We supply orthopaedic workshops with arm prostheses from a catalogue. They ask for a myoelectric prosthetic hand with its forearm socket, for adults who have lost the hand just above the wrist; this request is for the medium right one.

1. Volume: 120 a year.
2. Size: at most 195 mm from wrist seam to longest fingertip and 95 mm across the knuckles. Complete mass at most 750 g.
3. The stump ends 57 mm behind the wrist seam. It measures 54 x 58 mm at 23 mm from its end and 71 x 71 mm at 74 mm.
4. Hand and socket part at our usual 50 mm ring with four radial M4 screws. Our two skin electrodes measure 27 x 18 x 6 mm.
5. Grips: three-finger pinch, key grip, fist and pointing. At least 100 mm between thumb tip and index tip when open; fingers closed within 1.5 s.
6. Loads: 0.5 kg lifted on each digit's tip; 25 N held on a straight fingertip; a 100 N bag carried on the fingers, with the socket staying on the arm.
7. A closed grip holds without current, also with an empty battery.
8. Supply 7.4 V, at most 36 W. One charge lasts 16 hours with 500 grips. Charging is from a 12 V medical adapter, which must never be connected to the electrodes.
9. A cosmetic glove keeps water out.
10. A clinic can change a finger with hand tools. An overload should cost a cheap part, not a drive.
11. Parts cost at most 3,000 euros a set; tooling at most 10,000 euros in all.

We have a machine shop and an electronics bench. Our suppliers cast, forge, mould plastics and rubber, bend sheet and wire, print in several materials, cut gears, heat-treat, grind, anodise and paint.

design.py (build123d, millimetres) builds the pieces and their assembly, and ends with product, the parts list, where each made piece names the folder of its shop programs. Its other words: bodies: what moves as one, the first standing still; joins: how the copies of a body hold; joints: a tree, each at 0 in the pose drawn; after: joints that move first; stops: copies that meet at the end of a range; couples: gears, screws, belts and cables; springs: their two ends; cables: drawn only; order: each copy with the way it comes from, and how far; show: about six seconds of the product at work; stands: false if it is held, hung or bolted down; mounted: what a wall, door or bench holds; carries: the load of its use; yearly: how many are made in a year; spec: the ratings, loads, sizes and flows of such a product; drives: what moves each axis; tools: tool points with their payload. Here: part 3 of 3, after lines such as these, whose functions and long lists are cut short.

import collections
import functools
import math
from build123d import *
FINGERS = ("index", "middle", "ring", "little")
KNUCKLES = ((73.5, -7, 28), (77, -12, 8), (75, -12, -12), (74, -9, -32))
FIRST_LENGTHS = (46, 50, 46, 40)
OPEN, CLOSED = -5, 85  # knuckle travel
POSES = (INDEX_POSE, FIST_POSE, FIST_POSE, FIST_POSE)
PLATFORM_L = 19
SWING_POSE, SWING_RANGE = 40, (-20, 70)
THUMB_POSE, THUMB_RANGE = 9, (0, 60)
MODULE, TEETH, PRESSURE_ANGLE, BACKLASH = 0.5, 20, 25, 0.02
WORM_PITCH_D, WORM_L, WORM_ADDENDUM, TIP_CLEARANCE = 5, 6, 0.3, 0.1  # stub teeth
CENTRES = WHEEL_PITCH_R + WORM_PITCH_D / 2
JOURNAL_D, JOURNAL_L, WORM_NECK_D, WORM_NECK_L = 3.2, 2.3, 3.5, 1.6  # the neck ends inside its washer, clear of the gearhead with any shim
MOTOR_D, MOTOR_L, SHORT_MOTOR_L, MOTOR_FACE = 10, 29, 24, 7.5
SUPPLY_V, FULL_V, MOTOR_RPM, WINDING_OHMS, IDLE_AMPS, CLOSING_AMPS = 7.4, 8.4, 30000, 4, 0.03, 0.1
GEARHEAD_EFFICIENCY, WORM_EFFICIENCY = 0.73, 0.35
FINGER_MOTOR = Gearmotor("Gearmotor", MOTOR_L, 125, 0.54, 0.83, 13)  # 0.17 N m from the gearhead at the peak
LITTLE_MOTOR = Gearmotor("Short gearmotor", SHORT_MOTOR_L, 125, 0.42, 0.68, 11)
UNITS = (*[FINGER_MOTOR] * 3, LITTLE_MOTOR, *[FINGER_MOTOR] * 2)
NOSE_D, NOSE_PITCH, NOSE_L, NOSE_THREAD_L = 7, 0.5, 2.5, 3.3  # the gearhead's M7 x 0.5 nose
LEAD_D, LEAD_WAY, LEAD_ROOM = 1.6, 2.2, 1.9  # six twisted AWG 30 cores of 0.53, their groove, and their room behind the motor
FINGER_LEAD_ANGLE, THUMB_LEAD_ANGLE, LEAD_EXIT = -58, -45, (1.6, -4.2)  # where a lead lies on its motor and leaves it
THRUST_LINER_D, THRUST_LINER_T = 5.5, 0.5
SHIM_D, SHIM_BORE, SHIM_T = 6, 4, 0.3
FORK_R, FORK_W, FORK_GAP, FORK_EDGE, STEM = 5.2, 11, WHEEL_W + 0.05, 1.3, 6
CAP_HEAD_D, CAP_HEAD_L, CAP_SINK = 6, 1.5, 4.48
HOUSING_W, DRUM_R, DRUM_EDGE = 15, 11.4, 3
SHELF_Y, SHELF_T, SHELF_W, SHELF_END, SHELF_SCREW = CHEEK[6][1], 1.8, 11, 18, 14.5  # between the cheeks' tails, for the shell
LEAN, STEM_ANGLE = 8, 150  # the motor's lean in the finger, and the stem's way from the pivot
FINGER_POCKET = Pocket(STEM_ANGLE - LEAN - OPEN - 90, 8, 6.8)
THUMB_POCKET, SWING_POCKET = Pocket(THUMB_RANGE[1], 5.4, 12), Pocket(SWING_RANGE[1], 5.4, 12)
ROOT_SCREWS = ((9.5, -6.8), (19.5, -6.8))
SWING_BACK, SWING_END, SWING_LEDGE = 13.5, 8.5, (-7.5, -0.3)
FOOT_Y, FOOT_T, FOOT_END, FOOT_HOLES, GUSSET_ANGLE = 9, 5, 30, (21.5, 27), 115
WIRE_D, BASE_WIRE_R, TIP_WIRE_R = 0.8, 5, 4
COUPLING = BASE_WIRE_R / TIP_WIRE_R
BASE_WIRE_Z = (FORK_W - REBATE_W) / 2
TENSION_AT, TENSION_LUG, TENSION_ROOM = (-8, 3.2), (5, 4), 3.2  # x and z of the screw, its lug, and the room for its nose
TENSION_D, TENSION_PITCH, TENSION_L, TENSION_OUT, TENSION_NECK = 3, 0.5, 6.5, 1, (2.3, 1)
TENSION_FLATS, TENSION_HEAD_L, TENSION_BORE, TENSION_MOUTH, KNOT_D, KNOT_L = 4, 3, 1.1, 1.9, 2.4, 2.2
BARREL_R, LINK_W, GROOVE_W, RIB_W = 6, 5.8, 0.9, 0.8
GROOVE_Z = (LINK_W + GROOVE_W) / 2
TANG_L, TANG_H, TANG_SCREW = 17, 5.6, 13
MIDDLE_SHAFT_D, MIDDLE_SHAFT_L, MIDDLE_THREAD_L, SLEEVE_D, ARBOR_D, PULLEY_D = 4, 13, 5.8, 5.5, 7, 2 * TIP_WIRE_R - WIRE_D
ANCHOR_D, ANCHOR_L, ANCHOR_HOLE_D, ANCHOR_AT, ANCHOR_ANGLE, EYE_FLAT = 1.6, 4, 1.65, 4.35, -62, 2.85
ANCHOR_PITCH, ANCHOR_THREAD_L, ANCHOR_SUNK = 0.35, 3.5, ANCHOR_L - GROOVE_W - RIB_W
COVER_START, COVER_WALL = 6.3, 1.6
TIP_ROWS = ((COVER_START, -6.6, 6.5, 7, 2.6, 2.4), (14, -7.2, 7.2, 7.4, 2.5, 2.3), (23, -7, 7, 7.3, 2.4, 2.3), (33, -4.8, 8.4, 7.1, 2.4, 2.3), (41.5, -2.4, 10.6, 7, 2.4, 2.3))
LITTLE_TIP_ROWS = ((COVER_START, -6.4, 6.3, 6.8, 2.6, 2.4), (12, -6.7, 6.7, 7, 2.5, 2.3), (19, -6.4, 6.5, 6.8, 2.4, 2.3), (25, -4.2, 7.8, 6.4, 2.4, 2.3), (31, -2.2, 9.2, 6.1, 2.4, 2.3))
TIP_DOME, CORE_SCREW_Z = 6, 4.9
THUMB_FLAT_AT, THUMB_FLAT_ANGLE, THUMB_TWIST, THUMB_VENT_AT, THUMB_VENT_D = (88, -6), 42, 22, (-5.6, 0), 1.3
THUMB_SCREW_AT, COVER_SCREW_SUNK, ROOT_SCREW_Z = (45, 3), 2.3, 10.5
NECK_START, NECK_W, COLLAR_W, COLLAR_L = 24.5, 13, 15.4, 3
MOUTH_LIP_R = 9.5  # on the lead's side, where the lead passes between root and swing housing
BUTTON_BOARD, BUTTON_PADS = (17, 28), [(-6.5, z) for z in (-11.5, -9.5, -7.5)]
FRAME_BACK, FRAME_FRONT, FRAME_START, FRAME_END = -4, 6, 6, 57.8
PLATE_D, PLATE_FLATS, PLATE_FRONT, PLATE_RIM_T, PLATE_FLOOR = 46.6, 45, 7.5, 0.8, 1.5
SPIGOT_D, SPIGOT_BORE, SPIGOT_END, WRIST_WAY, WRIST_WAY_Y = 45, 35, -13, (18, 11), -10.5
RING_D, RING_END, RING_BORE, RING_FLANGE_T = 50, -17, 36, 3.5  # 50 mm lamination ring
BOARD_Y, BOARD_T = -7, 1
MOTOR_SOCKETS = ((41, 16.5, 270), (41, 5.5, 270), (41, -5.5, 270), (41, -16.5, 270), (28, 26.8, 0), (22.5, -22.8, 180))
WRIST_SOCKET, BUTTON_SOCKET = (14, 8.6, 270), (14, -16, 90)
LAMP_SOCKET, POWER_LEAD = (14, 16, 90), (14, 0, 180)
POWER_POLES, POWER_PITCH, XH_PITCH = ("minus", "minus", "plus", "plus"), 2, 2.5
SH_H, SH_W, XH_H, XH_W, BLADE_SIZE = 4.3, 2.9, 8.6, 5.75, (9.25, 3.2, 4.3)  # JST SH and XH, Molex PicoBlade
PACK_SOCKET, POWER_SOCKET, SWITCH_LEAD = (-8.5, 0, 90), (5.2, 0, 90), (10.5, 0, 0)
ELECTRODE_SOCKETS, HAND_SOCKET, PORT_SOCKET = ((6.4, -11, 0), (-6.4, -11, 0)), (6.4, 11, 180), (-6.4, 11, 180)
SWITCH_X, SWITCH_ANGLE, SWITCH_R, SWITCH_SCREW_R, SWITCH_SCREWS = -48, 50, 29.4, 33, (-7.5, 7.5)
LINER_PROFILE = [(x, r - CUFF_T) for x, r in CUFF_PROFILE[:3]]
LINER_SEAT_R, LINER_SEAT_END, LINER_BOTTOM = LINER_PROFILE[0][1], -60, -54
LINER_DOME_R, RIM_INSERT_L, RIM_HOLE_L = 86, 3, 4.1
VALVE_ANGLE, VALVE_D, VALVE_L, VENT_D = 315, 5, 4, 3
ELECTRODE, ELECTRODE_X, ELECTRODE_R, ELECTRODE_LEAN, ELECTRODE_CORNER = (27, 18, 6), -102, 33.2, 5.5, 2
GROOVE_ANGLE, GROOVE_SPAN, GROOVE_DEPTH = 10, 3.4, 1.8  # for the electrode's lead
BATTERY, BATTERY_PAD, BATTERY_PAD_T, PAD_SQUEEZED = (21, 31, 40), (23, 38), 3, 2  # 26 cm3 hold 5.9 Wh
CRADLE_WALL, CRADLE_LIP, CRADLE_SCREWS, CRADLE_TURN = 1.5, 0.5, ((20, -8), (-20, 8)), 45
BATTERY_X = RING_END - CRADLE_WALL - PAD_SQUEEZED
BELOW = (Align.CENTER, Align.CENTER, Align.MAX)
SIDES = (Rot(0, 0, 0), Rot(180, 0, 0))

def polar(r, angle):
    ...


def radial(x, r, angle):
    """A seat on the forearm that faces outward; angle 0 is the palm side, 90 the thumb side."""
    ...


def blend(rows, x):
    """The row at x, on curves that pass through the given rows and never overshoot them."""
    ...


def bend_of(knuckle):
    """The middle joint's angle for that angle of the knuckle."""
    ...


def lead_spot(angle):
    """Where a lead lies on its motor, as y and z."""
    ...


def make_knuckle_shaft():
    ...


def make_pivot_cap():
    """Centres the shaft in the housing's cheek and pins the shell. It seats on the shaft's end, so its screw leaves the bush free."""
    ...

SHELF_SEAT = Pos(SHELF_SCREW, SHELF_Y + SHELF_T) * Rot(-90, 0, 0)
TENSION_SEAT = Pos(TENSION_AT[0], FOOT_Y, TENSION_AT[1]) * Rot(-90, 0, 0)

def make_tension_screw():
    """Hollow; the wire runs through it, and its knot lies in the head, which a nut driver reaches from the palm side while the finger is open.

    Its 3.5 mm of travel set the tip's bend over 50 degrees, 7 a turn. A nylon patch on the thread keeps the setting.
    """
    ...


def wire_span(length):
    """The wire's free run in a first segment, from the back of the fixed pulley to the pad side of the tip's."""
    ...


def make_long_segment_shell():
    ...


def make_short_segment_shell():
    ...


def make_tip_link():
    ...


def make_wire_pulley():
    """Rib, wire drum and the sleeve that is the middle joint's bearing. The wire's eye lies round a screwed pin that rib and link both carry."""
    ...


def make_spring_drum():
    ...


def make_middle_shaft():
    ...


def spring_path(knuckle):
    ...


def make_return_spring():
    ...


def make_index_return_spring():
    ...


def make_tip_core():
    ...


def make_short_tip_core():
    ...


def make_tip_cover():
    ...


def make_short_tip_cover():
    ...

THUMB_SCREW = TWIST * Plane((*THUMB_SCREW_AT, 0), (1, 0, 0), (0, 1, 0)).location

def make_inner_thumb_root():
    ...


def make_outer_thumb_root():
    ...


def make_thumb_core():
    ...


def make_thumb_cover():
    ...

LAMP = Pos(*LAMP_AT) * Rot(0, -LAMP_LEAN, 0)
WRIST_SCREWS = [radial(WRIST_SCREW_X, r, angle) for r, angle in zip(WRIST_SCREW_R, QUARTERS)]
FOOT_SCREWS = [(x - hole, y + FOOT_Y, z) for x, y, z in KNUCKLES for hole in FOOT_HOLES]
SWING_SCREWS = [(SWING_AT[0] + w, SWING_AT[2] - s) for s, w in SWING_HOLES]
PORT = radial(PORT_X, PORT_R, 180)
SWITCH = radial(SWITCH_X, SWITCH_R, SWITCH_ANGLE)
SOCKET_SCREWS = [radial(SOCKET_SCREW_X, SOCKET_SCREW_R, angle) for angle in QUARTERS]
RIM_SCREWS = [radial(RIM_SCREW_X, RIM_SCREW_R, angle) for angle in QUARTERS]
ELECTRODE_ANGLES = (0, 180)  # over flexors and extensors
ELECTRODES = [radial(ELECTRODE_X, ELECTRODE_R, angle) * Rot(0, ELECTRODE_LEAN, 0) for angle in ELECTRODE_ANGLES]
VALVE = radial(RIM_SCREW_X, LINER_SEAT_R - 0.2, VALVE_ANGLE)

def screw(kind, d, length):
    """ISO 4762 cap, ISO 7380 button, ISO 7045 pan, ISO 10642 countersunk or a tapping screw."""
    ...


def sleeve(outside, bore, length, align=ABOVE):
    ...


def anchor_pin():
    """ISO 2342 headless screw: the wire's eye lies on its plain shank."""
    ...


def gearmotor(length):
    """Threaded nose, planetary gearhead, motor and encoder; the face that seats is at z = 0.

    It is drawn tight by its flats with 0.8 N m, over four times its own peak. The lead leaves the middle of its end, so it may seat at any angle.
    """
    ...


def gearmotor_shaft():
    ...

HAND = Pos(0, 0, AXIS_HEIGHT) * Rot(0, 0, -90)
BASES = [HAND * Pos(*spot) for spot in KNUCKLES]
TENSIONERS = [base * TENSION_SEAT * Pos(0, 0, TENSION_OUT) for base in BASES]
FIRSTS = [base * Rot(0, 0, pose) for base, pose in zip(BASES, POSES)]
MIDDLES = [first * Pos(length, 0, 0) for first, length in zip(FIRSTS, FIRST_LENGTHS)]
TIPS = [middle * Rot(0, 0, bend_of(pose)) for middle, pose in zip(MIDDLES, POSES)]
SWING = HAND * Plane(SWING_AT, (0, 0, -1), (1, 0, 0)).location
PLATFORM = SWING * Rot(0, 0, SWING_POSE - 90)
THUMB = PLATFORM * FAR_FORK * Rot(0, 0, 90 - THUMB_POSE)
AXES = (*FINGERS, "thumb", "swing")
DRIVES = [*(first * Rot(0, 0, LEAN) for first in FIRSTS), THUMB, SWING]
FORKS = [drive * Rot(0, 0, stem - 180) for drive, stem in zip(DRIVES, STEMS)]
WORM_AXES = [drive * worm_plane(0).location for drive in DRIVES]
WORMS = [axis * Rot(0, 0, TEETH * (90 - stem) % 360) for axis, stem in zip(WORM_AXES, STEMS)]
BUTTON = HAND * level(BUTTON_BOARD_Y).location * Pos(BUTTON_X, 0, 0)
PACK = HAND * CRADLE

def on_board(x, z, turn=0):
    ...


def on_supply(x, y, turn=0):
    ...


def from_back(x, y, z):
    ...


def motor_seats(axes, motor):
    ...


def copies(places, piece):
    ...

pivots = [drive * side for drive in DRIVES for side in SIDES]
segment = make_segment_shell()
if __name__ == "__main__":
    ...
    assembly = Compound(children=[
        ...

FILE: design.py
        *copies(motor_seats(WORM_AXES, LITTLE_MOTOR), gearmotor(LITTLE_MOTOR.length)),  # Short gearmotor
        *copies(motor_seats(WORMS, LITTLE_MOTOR), gearmotor_shaft()),  # Short gearmotor shaft
        *copies([worm * Pos(0, 0, WORM_L / 2) for worm in WORMS], sleeve(THRUST_LINER_D, WORM_NECK_D, THRUST_LINER_T)),  # Thrust liner
        *copies(DRIVES, make_knuckle_shaft()),  # Knuckle shaft
        *copies([pivot * Pos(0, 0, HOUSING_W / 2) for pivot in pivots], make_pivot_cap()),  # Pivot cap
        *copies([pivot * Pos(0, 0, HOUSING_W / 2 + CAP_HEAD_L) for pivot in pivots], screw("sunk", 2, 6)),  # Pivot screw
        *copies([from_back(x, y - FOOT_T, z) for x, y, z in FOOT_SCREWS], screw("cap", 2.5, 8)),  # Base screw
        *copies([from_back(x, FRAME_BACK, z) for x, z in SWING_SCREWS], screw("cap", 2, 8)),  # Swing screw
        # fingers
        *copies((FIRSTS[0], FIRSTS[2]), segment),  # Segment shell
        FIRSTS[1] * make_long_segment_shell(),  # Long segment shell-1
        FIRSTS[3] * make_short_segment_shell(),  # Short segment shell-1
        *copies([drive * SHELF_SEAT * Pos(0, 0, -SHELF_T) for drive in DRIVES[:4]], sleeve(3, 2, 4, BELOW)),  # Segment insert
        *copies([drive * SHELF_SEAT for drive in DRIVES[:4]], screw("sunk", 2, 5)),  # Segment screw
        *copies(TENSIONERS, make_tension_screw()),  # Tension screw
        *copies(TIPS, make_tip_link()),  # Tip link
        *copies([tip * Rot(0, 0, ANCHOR_ANGLE) for tip in TIPS], make_wire_pulley()),  # Wire pulley
        *copies(TIPS, make_spring_drum()),  # Spring drum
        *copies([tip * Pos(*polar(ANCHOR_AT, ANCHOR_ANGLE), LINK_W / 2 - ANCHOR_SUNK) for tip in TIPS], anchor_pin()),  # Anchor pin
        MIDDLES[0] * make_index_return_spring(),  # Index return spring-1
        *copies(MIDDLES[1:], make_return_spring()),  # Return spring
        *copies(MIDDLES, make_middle_shaft()),  # Middle shaft
        *copies([middle * side * Pos(0, 0, MIDDLE_SHAFT_L / 2) for middle in MIDDLES for side in SIDES], screw("button", 2.5, 5)),  # Middle screw
        *copies(TIPS[:3], make_tip_core()),  # Tip core
        TIPS[3] * make_short_tip_core(),  # Short tip core-1
        *copies([tip * Pos(TANG_SCREW, 0, CORE_SCREW_Z) for tip in TIPS], screw("sunk", 2, 6)),  # Core screw
        *copies(TIPS[:3], make_tip_cover()),  # Tip cover
        TIPS[3] * make_short_tip_cover(),  # Short tip cover-1
        # thumb
        THUMB * make_inner_thumb_root(),  # Inner thumb root-1
        THUMB * make_outer_thumb_root(),  # Outer thumb root-1
        *copies([THUMB * Pos(*spot) * side * Pos(0, 0, ROOT_SCREW_Z) for side in SIDES for spot in ROOT_SCREWS], screw("sunk", 2, 5)),  # Root screw
        THUMB * make_thumb_core(),  # Thumb core-1
        THUMB * make_thumb_cover(),  # Thumb cover-1
        THUMB * THUMB_SCREW * Pos(0, 0, -COVER_SCREW_SUNK) * screw("tapping", 2.2, 6.5),  # Cover screw-1
    ])


# ================================================================ product
def at(place, *spot):
    return [round(v, 3) for v in (place * Pos(*spot, *(0,) * (3 - len(spot)))).position]


def way(place, *spot):
    return [round(v, 5) for v in (place * Pos(*spot, *(0,) * (3 - len(spot)))).position - place.position]


def named(piece, *numbers):
    return [f"{piece}-{n}" for n in numbers]


def pair(piece, k):
    return named(piece, 2 * k + 1, 2 * k + 2)


def put(what, place=None, spot=None, travel=20):
    step = {"put": [what] if isinstance(what, str) else list(what)}
    return {**step, "from": way(place, *spot), "travel": travel} if place else step


def led(what, place, *moves):
    return {"put": [what], "path": [way(place, *move) for move in moves]}


def both_sides(piece, k, place):
    return [put(copy, place * side, Z, 12) for copy, side in zip(pair(piece, k), SIDES)]


X, Y, Z, BACK, ELBOW = (1, 0, 0), (0, 1, 0), (0, 0, 1), (0, -1, 0), (-1, 0, 0)
HOUSINGS = [*named("Knuckle housing", 1, 2, 3, 4), "Thumb housing-1", "Swing housing-1"]
CARRIERS = [*named("Finger base", 1, 2, 3, 4), "Thumb platform-1", "Thumb platform-1"]

MOTORS = [[f"{unit.name}{part}-{UNITS[:k + 1].count(unit)}" for part in ("", " shaft")] for k, unit in enumerate(UNITS)]
SHELLS = ("Segment shell-1", "Long segment shell-1", "Segment shell-2", "Short segment shell-1")
SPRINGS = ("Index return spring-1", *named("Return spring", 1, 2, 3))
CORES = (*named("Tip core", 1, 2, 3), "Short tip core-1")
COVERS = (*named("Tip cover", 1, 2, 3), "Short tip cover-1")
MAIN_PLUGS = (*named("Motor plug", *range(1, 7)), "Signal plug-3", "Wrist plug-1", "Indicator plug-1")
SUPPLY_PLUGS = (*pair("Signal plug", 0), "Wrist plug-2", "Port plug-1", "Power plug-1", "Pack plug-1")
DRIVEN = [*(f"{finger} knuckle" for finger in FINGERS), "thumb flexion", "thumb swing"]
HOUSING_BODIES = [*FINGERS, "thumb", "palm"]
# Fingers and thumb close on the same room: one side gives way before the other runs through its range.
FINGERS_OPEN, THUMB_ASIDE = {DRIVEN[k]: OPEN - POSES[k] for k in range(4)}, {"thumb flexion": -40, "thumb swing": 24}
THUMB_ACROSS = {**{name: FINGERS_OPEN[name] for name in DRIVEN[1:4]}, "thumb flexion": -40, "thumb swing": -50}


def with_housing(k):
    return [HOUSINGS[k], MOTORS[k][0], *(f"{piece}-{k + 1}" for piece in ("Worm bush", "Thrust washer", "Worm shim", "Knuckle shaft")),
            *pair("Pivot cap", k), *pair("Pivot screw", k)]


def with_fork(k):
    return [f"Worm wheel-{k + 1}", f"Pivot bush-{k + 1}"]


def fork_steps(k):
    return [put(f"Worm wheel-{k + 1}", FORKS[k], X), put(f"Pivot bush-{k + 1}", FORKS[k], Z)]


def housing_steps(k):
    """The washer's depth and the gearhead's nose are gauged before the shim is picked."""
    return [put(HOUSINGS[k]), *(put(f"{piece}-{k + 1}", DRIVES[k], X, 28) for piece in ("Worm bush", "Worm", "Thrust liner", "Thrust washer", "Worm shim")), put(MOTORS[k], DRIVES[k], X)]


def mesh_path(k, sign):
    """The wheel leaves the worm square to it, then the pocket."""
    return (0, 2.4 * MODULE * sign, 0), polar(25 * sign, (*[FINGER_POCKET] * 4, THUMB_POCKET, SWING_POCKET)[k].angle)


def finger_steps(k):
    n, name = k + 1, FINGERS[k]
    base = [put(CARRIERS[k]), *fork_steps(k), put(f"Tension screw-{n}", BASES[k], Y)]
    shell = [put(SHELLS[k]), put(f"Segment insert-{n}", DRIVES[k], Y)]
    tip = [put(f"Tip link-{n}"), put(f"Wire pulley-{n}", TIPS[k], Z), put(f"Anchor pin-{n}", TIPS[k], Z), put(SPRINGS[k], TIPS[k] * SIDES[1], Z),
           put(f"Spring drum-{n}", TIPS[k] * SIDES[1], Z), put(CORES[k], TIPS[k], X), put(f"Core screw-{n}", TIPS[k], Z), put(COVERS[k], TIPS[k], polar(1, 7), 45)]
    return [*housing_steps(k), {"group": f"{name} base", "steps": base}, led(f"@{name} base", DRIVES[k], *mesh_path(k, 1)),
            put(f"Knuckle shaft-{n}", DRIVES[k], Z), {"group": f"{name} shell", "steps": shell}, put(f"@{name} shell", DRIVES[k], X, 50),
            *both_sides("Pivot cap", k, DRIVES[k]), *both_sides("Pivot screw", k, DRIVES[k]), put(f"Segment screw-{n}", DRIVES[k], Y),
            {"group": f"{name} tip", "steps": tip}, put(f"@{name} tip", MIDDLES[k], X, 25), put(f"Middle shaft-{n}", MIDDLES[k], Z), *both_sides("Middle screw", k, MIDDLES[k])]


def thumb_steps():
    steps = [put("Thumb platform-1"), *fork_steps(4), *fork_steps(5)]
    for k in (5, 4):
        steps += [{"group": f"{AXES[k]} drive", "steps": housing_steps(k)}, led(f"@{AXES[k]} drive", DRIVES[k], *mesh_path(k, -1)),
                  put(f"Knuckle shaft-{k + 1}", DRIVES[k] * SIDES[1], Z), *both_sides("Pivot cap", k, DRIVES[k]), *both_sides("Pivot screw", k, DRIVES[k])]
    return [*steps, put("Thumb core-1", THUMB, X, 25), put("Inner thumb root-1", THUMB, Z), put("Outer thumb root-1", THUMB * SIDES[1], Z),
            put(pair("Root screw", 0), THUMB, Z), put(pair("Root screw", 1), THUMB * SIDES[1], Z), put("Thumb cover-1", THUMB, X, 60), put("Cover screw-1", THUMB, Y, 12)]


def run(body, place, *spots):
    return [[body, at(place, *spot)] for spot in spots]


def cable(d, finish, *runs):
    """Each point heads midway between the directions of the legs that meet there."""
    points = [point for part in runs for point in part]
    spots = [Vector(point[1]) for point in points]
    legs = [(b - a).normalized() for a, b in zip(spots, spots[1:])]
    ways = [(a + b).normalized() for a, b in zip([legs[0], *legs], [*legs, legs[-1]])]
    return {"d": d, "finish": finish, "through": [[*point, [round(v, 3) for v in heading]] for point, heading in zip(points, ways)]}


def into(socket, high=SH_H, side=0, board=on_board):
    return run("palm", board(*socket), (side, 0, high + 2.4), (side, 0, high + 1.2))


CORE_D, POWER_D, SIGNAL_D, LEAD_R, LEAD_Z, LEAD_BOW, WIRING_Y = 0.6, 1.2, 1.2, 6.4, -4.3, 6, -15.8


def from_motor(k, angle, groove_end):
    """A lead's cores fan out flat over the motor's end, and run back along it to the end of their groove."""
    end, (y, z) = MOTOR_FACE + UNITS[k].length, lead_spot(angle)
    return (end + LEAD_D / 2, -CENTRES, 0), (end + LEAD_D / 2 + 0.2, y - 0.35 * (y + CENTRES), 0.65 * z), (end - 1.5, y, z), (end - 6, y, z), (groove_end, y, z), (MOTOR_FACE, *LEAD_EXIT)


def finger_lead(k):
    """A bow inside the palm pays the lead out as the finger opens."""
    x, z = MOTOR_SOCKETS[k][:2]
    bow = math.copysign(LEAD_BOW, z - KNUCKLES[k][2] - LEAD_Z)
    return cable(LEAD_D, "black plastic", run(FINGERS[k], DRIVES[k], *from_motor(k, FINGER_LEAD_ANGLE, SHELF_END), *((*polar(LEAD_R + out, angle), LEAD_Z) for out, angle in ((0, 45), (0.5, 72)))),
                 run("palm", BASES[k], (*polar(LEAD_R + 0.6, STEM_ANGLE - 10), LEAD_Z), (-11, 4.5, LEAD_Z), (-15.5, 1.5, LEAD_Z), (-22, -2, LEAD_Z)),
                 run("palm", HAND, (x + 10, WIRING_Y + 1, z + bow / 3), (x + 6.5, WIRING_Y - 0.5, z + bow), (x + 2, WIRING_Y - 1.5, z + bow / 2)), into(MOTOR_SOCKETS[k]))


def finger_wire(k):
    a, b = wire_span(FIRST_LENGTHS[k])
    return cable(WIRE_D, "grey plastic", run("palm", TENSIONERS[k], *((0, 0, z) for z in (TENSION_HEAD_L - KNOT_L / 2, -TENSION_L / 2, 1 - TENSION_L, -TENSION_L))),
                 run("palm", BASES[k], (-BASE_WIRE_R - 0.6, 0, BASE_WIRE_Z), *((*polar(BASE_WIRE_R, angle), BASE_WIRE_Z) for angle in (-150, -120, -92))),
                 run(FINGERS[k], FIRSTS[k], a, a + (b - a) * 0.15, (a + b) / 2, (*tuple(b - (b - a) * 0.12)[:2], GROOVE_Z), b),
                 run(FINGERS[k], MIDDLES[k], *((*polar(TIP_WIRE_R, angle), GROOVE_Z) for angle in (62, 24) if angle > bend_of(POSES[k]))),
                 run(f"{FINGERS[k]} tip", TIPS[k], (*polar(TIP_WIRE_R, -22), GROOVE_Z), (*polar(ANCHOR_AT, ANCHOR_ANGLE + 10), GROOVE_Z)))


def thumb_leads():
    """The flexion lead runs along the side of the platform's neck and down beside the swing housing. A bow under the well pays it out for both axes."""
    flexion = cable(LEAD_D, "black plastic", run("thumb", THUMB, *from_motor(4, THUMB_LEAD_ANGLE, NECK_START + 2), (*polar(LEAD_R, 50), LEAD_Z)),
                    run("platform", PLATFORM, (7 - PLATFORM_L, -STEM / 2 - 1, 2.5), (MOUTH_LIP_R + LEAD_WAY / 2 - PLATFORM_L, -FORK_W / 2, 0.5)),
                    run("palm", SWING, (-SWING_END - 1.3, -8, -2.5)),
                    run("palm", HAND, (33, 2.5, 14), (26, 2, 12.5), (20.5, 2, 15), (19.5, 2, 21), (22.5, 1.5, 26.5), (25.5, -2.5, 31), (27, -9, 32), (27.5, -14.8, 29)),
                    into(MOTOR_SOCKETS[4]))
    swing = cable(LEAD_D, "black plastic", run("palm", SWING, (MOTOR_FACE + MOTOR_L + LEAD_D / 2, -CENTRES, 0)),
                  run("palm", HAND, (34, 3.5, -33.3), (27, -2, -31), (24, -8, -29.3), (23, -13.8, -25.5)), into(MOTOR_SOCKETS[5]))
    return [flexion, swing]


def slack(r, *spots):
    return run("palm", PACK, *((x, *polar(r, angle)) for x, angle in spots))


def wrist_leads():
    """They lie coiled in the wrist's hollow: the hand draws off far enough for its two plugs to be pulled from the supply board."""
    leads = [cable(SIGNAL_D, "grey plastic", into(HAND_SOCKET, board=on_supply)[::-1], slack(15, *((0.4 * n - 5, 25 - 38 * n) for n in range(8))),
                   run("palm", HAND, (-1, -8, 9), (PLATE_FLOOR + 2, WRIST_WAY_Y - 1, 6.5), (PLATE_FRONT + 3, WIRING_Y + 1, 7)), into(WRIST_SOCKET))]
    for k, pole in enumerate(POWER_POLES):
        pin = k - (len(POWER_POLES) - 1) / 2
        z = POWER_PITCH * pin
        leads.append(cable(POWER_D, "red plastic" if pole == "plus" else "black plastic", into(POWER_SOCKET, XH_H, XH_PITCH * pin, on_supply)[::-1],
                           slack(3.6 + 1.3 * k, *((0.25 * n - 1.2, -70 - 60 * n) for n in range(8))),
                           run("palm", HAND, (PLATE_FLOOR + 0.5, WRIST_WAY_Y + 1, z), (PLATE_FRONT + 3, WRIST_WAY_Y - 2.5, z)), run("palm", on_board(*POWER_LEAD), (0, -z, 2), (0, -z, 0))))
    return leads


def past_pack(side, z):
    """Along one side of the pack and through the cradle's notch, toward the supply board."""
    return run("palm", PACK, (BATTERY_X - 5, side * 18.3, z), (BATTERY_X - 0.5, side * 17, z), (RING_END + 2, side * 14.8, z))


def socket_leads():
    end, leads = BATTERY_X - BATTERY[0], []
    lugs = [(x, 1.5) for x in (4.7, 0, -4.7)] + [(x, -1.5) for x in (-4.7, 0, 4.7)]
    for k, lug in enumerate(lugs):
        y = 2.54 * (2.5 - k)
        leads.append(cable(POWER_D, "red plastic" if y > 0 else "black plastic", run("palm", HAND * SWITCH, (*lug, -6), (*lug, -8)), run("palm", PACK, (end + 4, 18.5, y / 2 + 3)),
                           past_pack(1, y / 2 + 3), run("palm", on_supply(*SWITCH_LEAD[:2]), (2.6, 0.8 * y + 1, 3.6), (0, y, 2), (0, y, 0))))
    for k, colour in enumerate(("red", "black", "white", "black", "red")):
        y, z = 2.5 * (k - 2), 1.3 * (k - 2) - 2
        leads.append(cable(POWER_D, f"{colour} plastic", run("palm", PACK, (BATTERY_X - 6, -BATTERY[1] / 2, z)), past_pack(-1, z)[1:],
                           run("palm", PACK, (-5, -13, y), (-1, -11, y)), into(PACK_SOCKET, XH_H, y, on_supply)))
    for side, colour in ((0.5, "red"), (-0.5, "black")):
        leads.append(cable(CORE_D, f"{colour} plastic", run("palm", HAND * PORT, (0, 4 * side, -13), (2.5, 3 * side, -15)), run("palm", PACK, (end - 3.5, -16, 6 + side), (end + 3, -19, 3 + side)),
                           past_pack(-1, 2 + side), run("palm", PACK, (-7, -12.5, 9 + side)), into(PORT_SOCKET, side=side, board=on_supply)))
    for angle, socket, side, z in zip(ELECTRODE_ANGLES, ELECTRODE_SOCKETS, (1, -1), (-2, -6.5)):
        groove = [radial(x, blend(LINER_PROFILE[::-1], x)[1] - deep, angle + GROOVE_ANGLE).position for x, deep in ((ELECTRODE_X + ELECTRODE[0] / 2, 0.9), (-79, 1.1), (-70, 1.1), (LINER_SEAT_END + 1, 1.1))]
        leads.append(cable(1, "grey plastic", run("palm", HAND, *groove, radial(LINER_SEAT_END + 6, 28.5, angle + 2 * GROOVE_ANGLE).position), run("palm", PACK, (end - 4, side * 20, -side * 9)),
                           past_pack(side, z), run("palm", PACK, (-7, side * 12.5, -9.5)), into(socket, board=on_supply)))
    return leads


def service_loop(out, back, side):
    """Lets the back shell lift far enough for its two plugs to be pulled."""
    return run("palm", HAND, *((x, WIRING_Y + 3.4 + 0.7 * side, z) for x, z in ((28, out), (34, out), (37, (out + back) / 2), (34, back), (21, back))))


def shell_leads():
    button = [cable(CORE_D, f"{colour} plastic", run("palm", BUTTON, (x, z, -BOARD_T), (x + 0.5, z, -BOARD_T - 1.6)), service_loop(-9.5, -17.5, side), into(BUTTON_SOCKET, side=side))
              for colour, (x, z), side in zip(("black", "white", "red"), BUTTON_PADS, (-1, 0, 1))]
    light = [cable(CORE_D, f"{colour} plastic", run("palm", HAND * LAMP, (2.5 * side, 0, -4), (2.5 * side, -1.5, -5.5)),
                   run("palm", HAND, (16 + 1.5 * side, -5, 27), (14.5 + 1.5 * side, -9, 26), (18 + 1.5 * side, -12.4, 23)), service_loop(22, 15, side), into(LAMP_SOCKET, side=side))
             for colour, side in (("black", -0.5), ("red", 0.5))]
    return button + light


def thread(d, pitch, start, end, male=False):
    return {"male": male, "d": d, "pitch": pitch, "from": list(start), "to": list(end)}


def made(material, finish, *names, **more):
    return {name: {"folder": name.lower().replace(" ", "_"), "material": material, "finish": finish, **more} for name in names}


def standard(size, *names):
    return {name: {"bought": size, "finish": "stainless steel"} for name in names}


def joint_torque(motor, amps):
    """N m at the joint: the winding's torque constant, through gearhead and worm with their losses."""
    return round(SUPPLY_V / (MOTOR_RPM * math.pi / 30) * (amps - IDLE_AMPS) * motor.ratio * GEARHEAD_EFFICIENCY * TEETH * WORM_EFFICIENCY, 2)


def joint_speed(motor):
    """Degrees a second while a digit closes against its spring and friction; at the rated torque three quarters of it are left."""
    return round(6 * MOTOR_RPM * (1 - CLOSING_AMPS * WINDING_OHMS / SUPPLY_V) / motor.ratio / TEETH)


def motor_pieces(name, length, ratio, rated_amps, amps, grams):
    unit = {"bought": f"coreless DC gear motor 10 x {length}, {SUPPLY_V} V {amps} A, planetary {ratio}:1, magnetic encoder", "material": "steel", "finish": "steel"}
    return {name: {**unit, "grams": grams, "threads": [thread(NOSE_D, NOSE_PITCH, (0, 0, 0), (0, 0, -NOSE_L), True)]}, f"{name} shaft": {**unit, "grams": 0.3}}


MATT, RUBBER, ANODISED = "#1c1d22 paint", "black rubber", "black anodised"
product = {
    "name": "Myoelectric prosthetic hand",
    "yearly": 120,
    "pieces": {
        **made("PA12", MATT, "Back shell", "Heel shell", "Palm shell", "Segment shell", "Long segment shell", "Short segment shell", "Inner thumb root", "Outer thumb root"),
        **made("PA12", "dark grey plastic", "Tip core", "Short tip core", "Thumb core", "Battery cradle"),
        **made("PA12", "#15131c paint", "Socket"),
        **made("PA12", "white paint", "Inner socket"),
        **made("silicone", RUBBER, "Tip cover", "Short tip cover", "Thumb cover"),
        **made("silicone", "#8a2240 plastic", "Button"),
        **made("rubber NBR", RUBBER, "Palm pad"),
        **made("foam", RUBBER, "Battery pad"),
        **made("aluminium 6061-T6", ANODISED, "Palm frame", "Wrist plate", "Socket ring"),
        **made("aluminium 7075-T6", ANODISED, "Finger base", threads=[thread(TENSION_D, TENSION_PITCH, at(TENSION_SEAT), at(TENSION_SEAT, 0, 0, -TENSION_LUG[1]))]),
        **made("aluminium 7075-T6", ANODISED, "Thumb platform", "Thumb housing", "Swing housing"),
        **made("aluminium 7075-T6", "polished aluminium", "Knuckle housing", "Tip link", "Spring drum"),
        **made("phosphor bronze", "bronze", "Pivot bush", "Worm bush", "Thrust washer"),
        **made("alloy steel 100Cr6", "blackened steel", "Worm wheel", "Worm"),
        **made("nickel silver", "nickel silver", "Wire pulley"),
        **made("stainless steel 420", "stainless steel", "Knuckle shaft"),
        **made("stainless steel 303", "stainless steel", "Pivot cap", "Middle shaft"),
        **made("stainless steel 303", "stainless steel", "Tension screw", threads=[thread(TENSION_D, TENSION_PITCH, (0, 0, -TENSION_NECK[1]), (0, 0, -TENSION_L), True)]),
        **made("stainless spring steel 301", "stainless steel", "Return spring", "Index return spring", flexible=True),  # one spring, listed at two deflections
        **made("FR4", "green plastic", "Main board", "Button board", "Supply board"),
        **motor_pieces(*FINGER_MOTOR), **motor_pieces(*LITTLE_MOTOR),
        "Anchor pin": {"bought": f"slotted headless screw with shank M{ANCHOR_D} x {ANCHOR_L}, ISO 2342", "material": "stainless steel", "finish": "stainless steel", "grams": 0.05,
                       "threads": [thread(ANCHOR_D, ANCHOR_PITCH, (0, 0, ANCHOR_SUNK), (0, 0, 0), True)]},
        # Screws in metal and the gearheads' noses take a medium threadlocker, which is not listed as a join
        **standard("ISO4762 M3x10", "Frame bolt"),
        **standard("ISO4762 M2.5x8", "Base screw"),
        **standard("ISO4762 M2x8", "Swing screw"),
        **standard("ISO10642 M2x5", "Root screw", "Segment screw"),
        **standard("ISO10642 M2x8", "Wrist screw"),
        **standard("ISO10642 M2x6", "Pivot screw", "Core screw", "Switch screw"),
        **standard("ISO10642 M3x6", "Rim screw"),
        **standard("ISO10642 M4x10", "Socket screw"),
        **standard("ISO7380 M2.5x5", "Middle screw"),
        **standard("ISO7045 M2x4", "Button screw", "Supply screw"),
        **standard("ISO7045 M2x5", "Cradle screw"),
        **standard("ISO7045 M2x6", "Shell screw"),
        **standard("ISO7045 M2x8", "Board screw"),
        **standard("ISO7045 M2x22", "Back screw"),
        **standard("TAPPING 2.2x6.5", "Cover screw"),
        **standard("JACK 5.5x2.1", "Charging port"),
        "Button insert": {"bought": "INSERT M2x3"},
        "Supply insert": {"bought": "INSERT M2x3"},
        "Segment insert": {"bought": "INSERT M2x4"},
        "Rim insert": {"bought": f"INSERT M3x{RIM_INSERT_L}"},
        "Indicator": {"bought": "LED 3", "finish": "#ff4050 plastic"},
        "Port nut": {"bought": "panel nut M8 x 1, 11 across", "material": "brass", "finish": "nickel", "grams": 0.9, "threads": [thread(8, 1, (0, 0, 0), (0, 0, -2))]},
        "Main switch": {"bought": "two-pole changeover slide switch 28 V 6 A with tapped ears", "material": "steel", "finish": "black plastic", "grams": 2,
                        "threads": [thread(2, 0.4, (x, 0, 0), (x, 0, -1.2)) for x in SWITCH_SCREWS]},
        "Battery": {"bought": "lithium polymer battery pack 7.4 V 800 mAh 10 C with protection and thermistor", "material": "plastic", "finish": "blue plastic", "grams": 46},
        "Electrode": {"bought": "myoelectric electrode 27 x 18, titanium contacts, with amplifier", "material": "plastic", "finish": "grey plastic", "grams": 4.5},
        "Electrode mount": {"bought": "elastic sealing frame for a suction-socket electrode 27 x 18", "material": "silicone", "finish": "grey plastic", "grams": 0.7},
        "Suspension sleeve": {"bought": "silicone suspension sleeve for a forearm, cut to length", "material": "silicone", "finish": "white plastic", "grams": 40},
        "Expulsion valve": {"bought": f"one-way air valve cartridge {VALVE_D} x {VALVE_L}", "material": "PA6", "finish": "black plastic", "grams": 0.1},
        "Board spacer": {"bought": "nylon spacer 4 x 2.2 x 3", "material": "PA6", "finish": "white plastic", "grams": 0.03},
        "Motor plug": {"bought": "Molex PicoBlade connector, 6 ways, 1 A", "material": "PA6", "finish": "white plastic", "grams": 0.2},
        "Signal plug": {"bought": "JST SH connector, 3 ways, 1 A", "material": "PA6", "finish": "white plastic", "grams": 0.12},
        "Indicator plug": {"bought": "JST SH connector, 2 ways, 1 A", "material": "PA6", "finish": "white plastic", "grams": 0.1},
        "Port plug": {"bought": "JST SH connector, 2 ways, 1 A", "material": "PA6", "finish": "white plastic", "grams": 0.1},
        "Wrist plug": {"bought": "JST SH connector, 4 ways, 1 A", "material": "PA6", "finish": "white plastic", "grams": 0.14},
        "Power plug": {"bought": "JST XH connector, 4 ways, two to a pole, 6 A", "material": "PA6", "finish": "white plastic", "grams": 0.6},
        "Pack plug": {"bought": "JST XH connector, 5 ways, two to a pole, 6 A", "material": "PA6", "finish": "white plastic", "grams": 0.7},
        "Thrust liner": {"bought": f"PTFE-faced steel thrust washer {WORM_NECK_D} x {THRUST_LINER_D} x {THRUST_LINER_T}", "material": "PTFE", "finish": "dark grey plastic", "grams": 0.04},
        "Worm shim": {"bought": f"shim washer {SHIM_BORE} x {SHIM_D} x {SHIM_T}, picked from 0.05 to 0.55 after gauging", "material": "stainless steel", "finish": "stainless steel", "grams": 0.04},
    },
    "bodies": {
        "palm": ["Palm frame-1"],
        **{name: [*with_housing(k), SHELLS[k], SPRINGS[k], *(f"{piece}-{k + 1}" for piece in ("Segment insert", "Segment screw", "Middle shaft")), *pair("Middle screw", k)]
           for k, name in enumerate(FINGERS)},
        **{f"{name} tip": [CORES[k], COVERS[k], *(f"{piece}-{k + 1}" for piece in ("Tip link", "Wire pulley", "Spring drum", "Anchor pin", "Core screw"))] for k, name in enumerate(FINGERS)},
        "platform": ["Thumb platform-1", *with_fork(4), *with_fork(5)],
        "thumb": [*with_housing(4), "Inner thumb root-1", "Outer thumb root-1", *named("Root screw", 1, 2, 3, 4), "Thumb core-1", "Thumb cover-1", "Cover screw-1"],
        **{f"{name} worm": [f"Worm-{k + 1}", f"Thrust liner-{k + 1}", MOTORS[k][1]] for k, name in enumerate(AXES)},
    },
    "joins": [
        *([f"Worm bush-{k + 1}", HOUSINGS[k], "press"] for k in range(6)),
        *([f"Pivot bush-{k + 1}", seat, "press"] for k in range(6) for seat in (CARRIERS[k], f"Worm wheel-{k + 1}")),
        *([f"Wire pulley-{n}", f"{piece}-{n}", "press"] for n in (1, 2, 3, 4) for piece in ("Tip link", "Spring drum")),
        *([cover, core, "press"] for cover, core in zip((*COVERS, "Thumb cover-1", "Suspension sleeve-1"), (*CORES, "Thumb core-1", "Inner socket-1"))),  # stretched on
        *([insert, "Battery cradle-1", "press"] for insert in pair("Supply insert", 0)),  # knurled and set with heat
        *([insert, "Back shell-1", "press"] for insert in pair("Button insert", 0)),  # knurled and set with heat
        *([insert, "Inner socket-1", "press"] for insert in named("Rim insert", 1, 2, 3, 4)),  # knurled and set with heat
        *([f"Segment insert-{k + 1}", shell, "press"] for k, shell in enumerate(SHELLS)),  # knurled and set with heat
        *([f"Electrode mount-{n}", other, "press"] for n in (1, 2) for other in (f"Electrode-{n}", "Inner socket-1")),
        # Only the header is soldered; the plug, drawn in one with it, pulls out
        *([socket, "Main board-1", "solder"] for socket in MAIN_PLUGS),
        *([socket, "Supply board-1", "solder"] for socket in SUPPLY_PLUGS),
        ["Expulsion valve-1", "Inner socket-1", "glue"],
        ["Indicator-1", "Back shell-1", "glue"], ["Battery pad-1", "Battery cradle-1", "glue"], ["Palm pad-1", "Palm shell-1", "glue"],
        ["Socket ring-1", "Socket-1", "glue"],
    ],
    "joints": [
        # With nothing in the hand, the tips of middle, ring and little finger land on the palm about 5 degrees before the end of the knuckle's travel.
        *({"name": DRIVEN[k], "type": "hinge", "on": "palm", "moves": name, "at": at(BASES[k]), "axis": way(BASES[k], *Z), "range": [OPEN - POSES[k], CLOSED - POSES[k]],
           "after": (THUMB_ACROSS, THUMB_ASIDE, {}, {})[k]} for k, name in enumerate(FINGERS)),
        *({"name": f"{name} middle joint", "type": "hinge", "on": name, "moves": f"{name} tip", "at": at(TIPS[k]), "axis": way(TIPS[k], *Z),
           "range": [COUPLING * (end - POSES[k]) for end in (OPEN, CLOSED)]} for k, name in enumerate(FINGERS)),
        {"name": "thumb swing", "type": "hinge", "on": "palm", "moves": "platform", "at": at(SWING), "axis": way(SWING, *Z), "range": [end - SWING_POSE for end in SWING_RANGE],
         "after": {**FINGERS_OPEN, "thumb flexion": THUMB_ASIDE["thumb flexion"]}},
        {"name": "thumb flexion", "type": "hinge", "on": "platform", "moves": "thumb", "at": at(THUMB), "axis": way(THUMB, *Z), "range": [THUMB_POSE - end for end in THUMB_RANGE[::-1]],
         "after": FINGERS_OPEN},
        *({"name": f"{name} worm", "type": "hinge", "on": HOUSING_BODIES[k], "moves": f"{name} worm", "at": at(WORMS[k]), "axis": way(WORMS[k], *Z)} for k, name in enumerate(AXES)),
    ],
    "stops": [*({"joint": DRIVEN[k], "at": OPEN - POSES[k], "between": [HOUSINGS[k], CARRIERS[k]]} for k in range(4)),
              {"joint": "thumb flexion", "at": THUMB_POSE - THUMB_RANGE[1], "between": [HOUSINGS[4], CARRIERS[4]]},
              {"joint": "thumb swing", "at": SWING_RANGE[1] - SWING_POSE, "between": [CARRIERS[5], HOUSINGS[5]]}],
    "couples": [
        *({"follows": f"{name} worm", "drive": DRIVEN[k], "ratio": -TEETH if name == "swing" else TEETH, "between": [f"Worm-{k + 1}", f"Worm wheel-{k + 1}"]} for k, name in enumerate(AXES)),
        *({"follows": f"{name} middle joint", "drive": DRIVEN[k], "ratio": COUPLING, "cable": True} for k, name in enumerate(FINGERS)),
    ],
    "springs": [{"copy": SPRINGS[k], "from": [name, at(MIDDLES[k], *spring_path(POSES[k])[0] @ 0)], "to": [f"{name} tip", at(MIDDLES[k], *spring_path(POSES[k])[-1] @ 1)]}
                for k, name in enumerate(FINGERS)],
    "drives": [{"joint": DRIVEN[k], "by": MOTORS[k], "rated": joint_torque(unit, unit.rated_amps), "peak": joint_torque(unit, unit.peak_amps),
                "speed": joint_speed(unit), "brake": False} for k, unit in enumerate(UNITS)],
    "tools": [*({"on": COVERS[k], "at": at(TIPS[k], *(TIP_ROWS if k < 3 else LITTLE_TIP_ROWS)[-1][0:3:2]), "payload_kg": 0.5} for k in range(4)),
              {"on": "Thumb cover-1", "at": at(THUMB, *THUMB_FLAT_AT), "payload_kg": 0.5}],
    # Rails: VBAT 7.4 V, 4.2 A at most, from the protected pack through the supply board's 6.3 A fuse, both poles of the main switch, which cuts all drives,
    #        and the wrist's plug (6 A; two wires of 0.25 mm2 to a pole) to J1 of the main board: pins 1 and 2 are minus at both ends, 3 and 4 plus.
    #        3.3 V, 10 mA, from U5, for controller, radio, electrodes and lamps. 3.3 V, 60 mA, from U6, for the encoders, which sleep with the bridges.
    #        Sixteen hours with 500 grips take about 480 of the pack's 800 mAh.
    #        The port takes a 12 V medical adapter and feeds the supply board's charger (8.4 V, 0.45 A, with the pack's thermistor) through a fuse and a diode.
    #        The switch gives both poles of the pack to the hand or to the charger, never to both: no charger reaches the electrodes, and the port's pin is dead.
    # Motors with their encoders, one six-core lead each: index J2 and thumb J6 on bridge U2, middle J3 and ring J4 on U3, little J5 and swing J7 on U4.
    #        The bridges chop at 0.83 A, for the little finger at 0.68 A; the controller reads their currents, three to an input, and runs at most five motors at once. No brakes: the worms lock themselves.
    # Electrodes: three-core leads to the supply board, and one four-core lead over the wrist to J8, analogue inputs. Button and its lamp: J10. Indicator: J11.
    "cables": [*map(finger_lead, range(4)), *thumb_leads(), *map(finger_wire, range(4)), *wrist_leads(), *socket_leads(), *shell_leads()],
    "order": [
        put("Palm frame-1"),
        {"group": "thumb", "steps": thumb_steps()}, put("@thumb", HAND, Y, 30), put(named("Swing screw", 1, 2, 3, 4), HAND, BACK),
        led("Palm shell-1", HAND, (0, 1, 0), (35, 0, 0), (0, 0, -90)), led("Heel shell-1", HAND, (0, 1, 0), (-3, 0, 0), (0, 4.8, 0), (-40, 0, 0)),
        put(named("Shell screw", 1, 2, 3), HAND, Y, 30), put("Palm pad-1", HAND, Y, 10),
        *(step for k, name in enumerate(FINGERS) for step in ({"group": name, "steps": finger_steps(k)}, led(f"@{name}", HAND, (0, -0.5, 0), (120, 0, 0)), put(pair("Base screw", k), HAND, BACK))),
        put(named("Board spacer", 1, 2, 3), HAND, BACK),
        {"group": "board", "steps": [put("Main board-1"), put(MAIN_PLUGS, HAND, BACK)]},
        put("@board", HAND, BACK, 30), put(named("Board screw", 1, 2, 3), HAND, BACK),
        put("Wrist plate-1", HAND, ELBOW), put(pair("Frame bolt", 0), HAND, ELBOW, 30),
        {"group": "socket", "steps": [
            put("Socket-1"), put("Socket ring-1", HAND, X),
            led("Main switch-1", HAND * SWITCH, (0, 0, -10), (-40, 0, 0)), put(pair("Switch screw", 0), HAND * SWITCH, Z),
            {"group": "pack", "steps": [put("Battery cradle-1"), put(pair("Supply insert", 0), PACK, X), put("Battery pad-1", PACK, Y, 40), led("Battery-1", PACK, (CRADLE_LIP, 0, 0), (0, 45, 0)),
                                        {"group": "supply", "steps": [put("Supply board-1"), put(SUPPLY_PLUGS, PACK, X)]}, put("@supply", PACK, X), put(pair("Supply screw", 0), PACK, X)]},
            put("@pack", HAND, ELBOW, 75), put(pair("Cradle screw", 0), HAND, ELBOW, 60),
            put("Charging port-1", HAND * PORT, Z), led("Port nut-1", HAND * PORT, (0, 0, -14), (-35, 0, 0)),
            {"group": "cup", "steps": [put("Inner socket-1"), *(put(f"Rim insert-{k + 1}", HAND * seat, Z) for k, seat in enumerate(RIM_SCREWS)), put("Expulsion valve-1", HAND * VALVE, Z),
                                       *(put(f"{piece}-{k + 1}", HAND * seat, Z) for k, seat in enumerate(ELECTRODES) for piece in ("Electrode mount", "Electrode")),
                                       put("Suspension sleeve-1", HAND, X, 135)]},
            put("@cup", HAND, ELBOW, 30), *(put(f"Rim screw-{k + 1}", HAND * seat, Z) for k, seat in enumerate(RIM_SCREWS))]},
        put("@socket", HAND, ELBOW), *(put(f"Socket screw-{k + 1}", HAND * seat, Z) for k, seat in enumerate(SOCKET_SCREWS)),
        {"group": "back", "steps": [put("Back shell-1"), put(pair("Button insert", 0), HAND, Y, 40), put("Button-1", HAND, Y, 40), put("Button board-1", HAND, Y, 40),
                                    put(pair("Button screw", 0), HAND, Y, 40), led("Indicator-1", HAND * LAMP, (0, 0, -6), (0, 30, 0))]},
        put("@back", HAND, BACK, 50), put("Back screw-1", HAND, BACK, 30),
        *(put(f"Wrist screw-{k + 1}", HAND * seat, Z) for k, seat in enumerate(WRIST_SCREWS)),
    ],
    "show": [
        {"move": {**FINGERS_OPEN, "thumb flexion": -40}, "seconds": 1.1},  # open hand
        {"move": {"index knuckle": 30, "middle knuckle": -19, "thumb flexion": -12, "thumb swing": -24}, "seconds": 0.8},  # three-finger pickup
        {"move": THUMB_ASIDE, "seconds": 1},
        {"move": {DRIVEN[k]: angle - POSES[k] for k, angle in enumerate((56, 64, 72, 76))}, "seconds": 1.5},  # fist
        {"move": {"thumb flexion": -23, "thumb swing": 16}, "seconds": 0.5},  # key grip
        {"move": {**{DRIVEN[k]: 0 for k in range(4)}, "thumb flexion": -25}, "seconds": 1.2},
        {"move": {"thumb flexion": 0, "thumb swing": 0}, "seconds": 0.6},  # pointing
    ],
    "carries": [{"on": list(SHELLS), "newtons": 100, "way": way(HAND, *X)}],
    "stands": False,
    "mounted": ["Inner socket-1"],  # worn on the stump, held by suction and by the sleeve
    "spec": {"grams": 590, "volts": SUPPLY_V, "watts": 36, "loads": [{"on": CORES[0], "newtons": 25, "way": way(TIPS[0], *BACK), "at": at(TIPS[0], TIP_ROWS[-1][0], TIP_ROWS[-1][2] - COVER_WALL)}]},
}
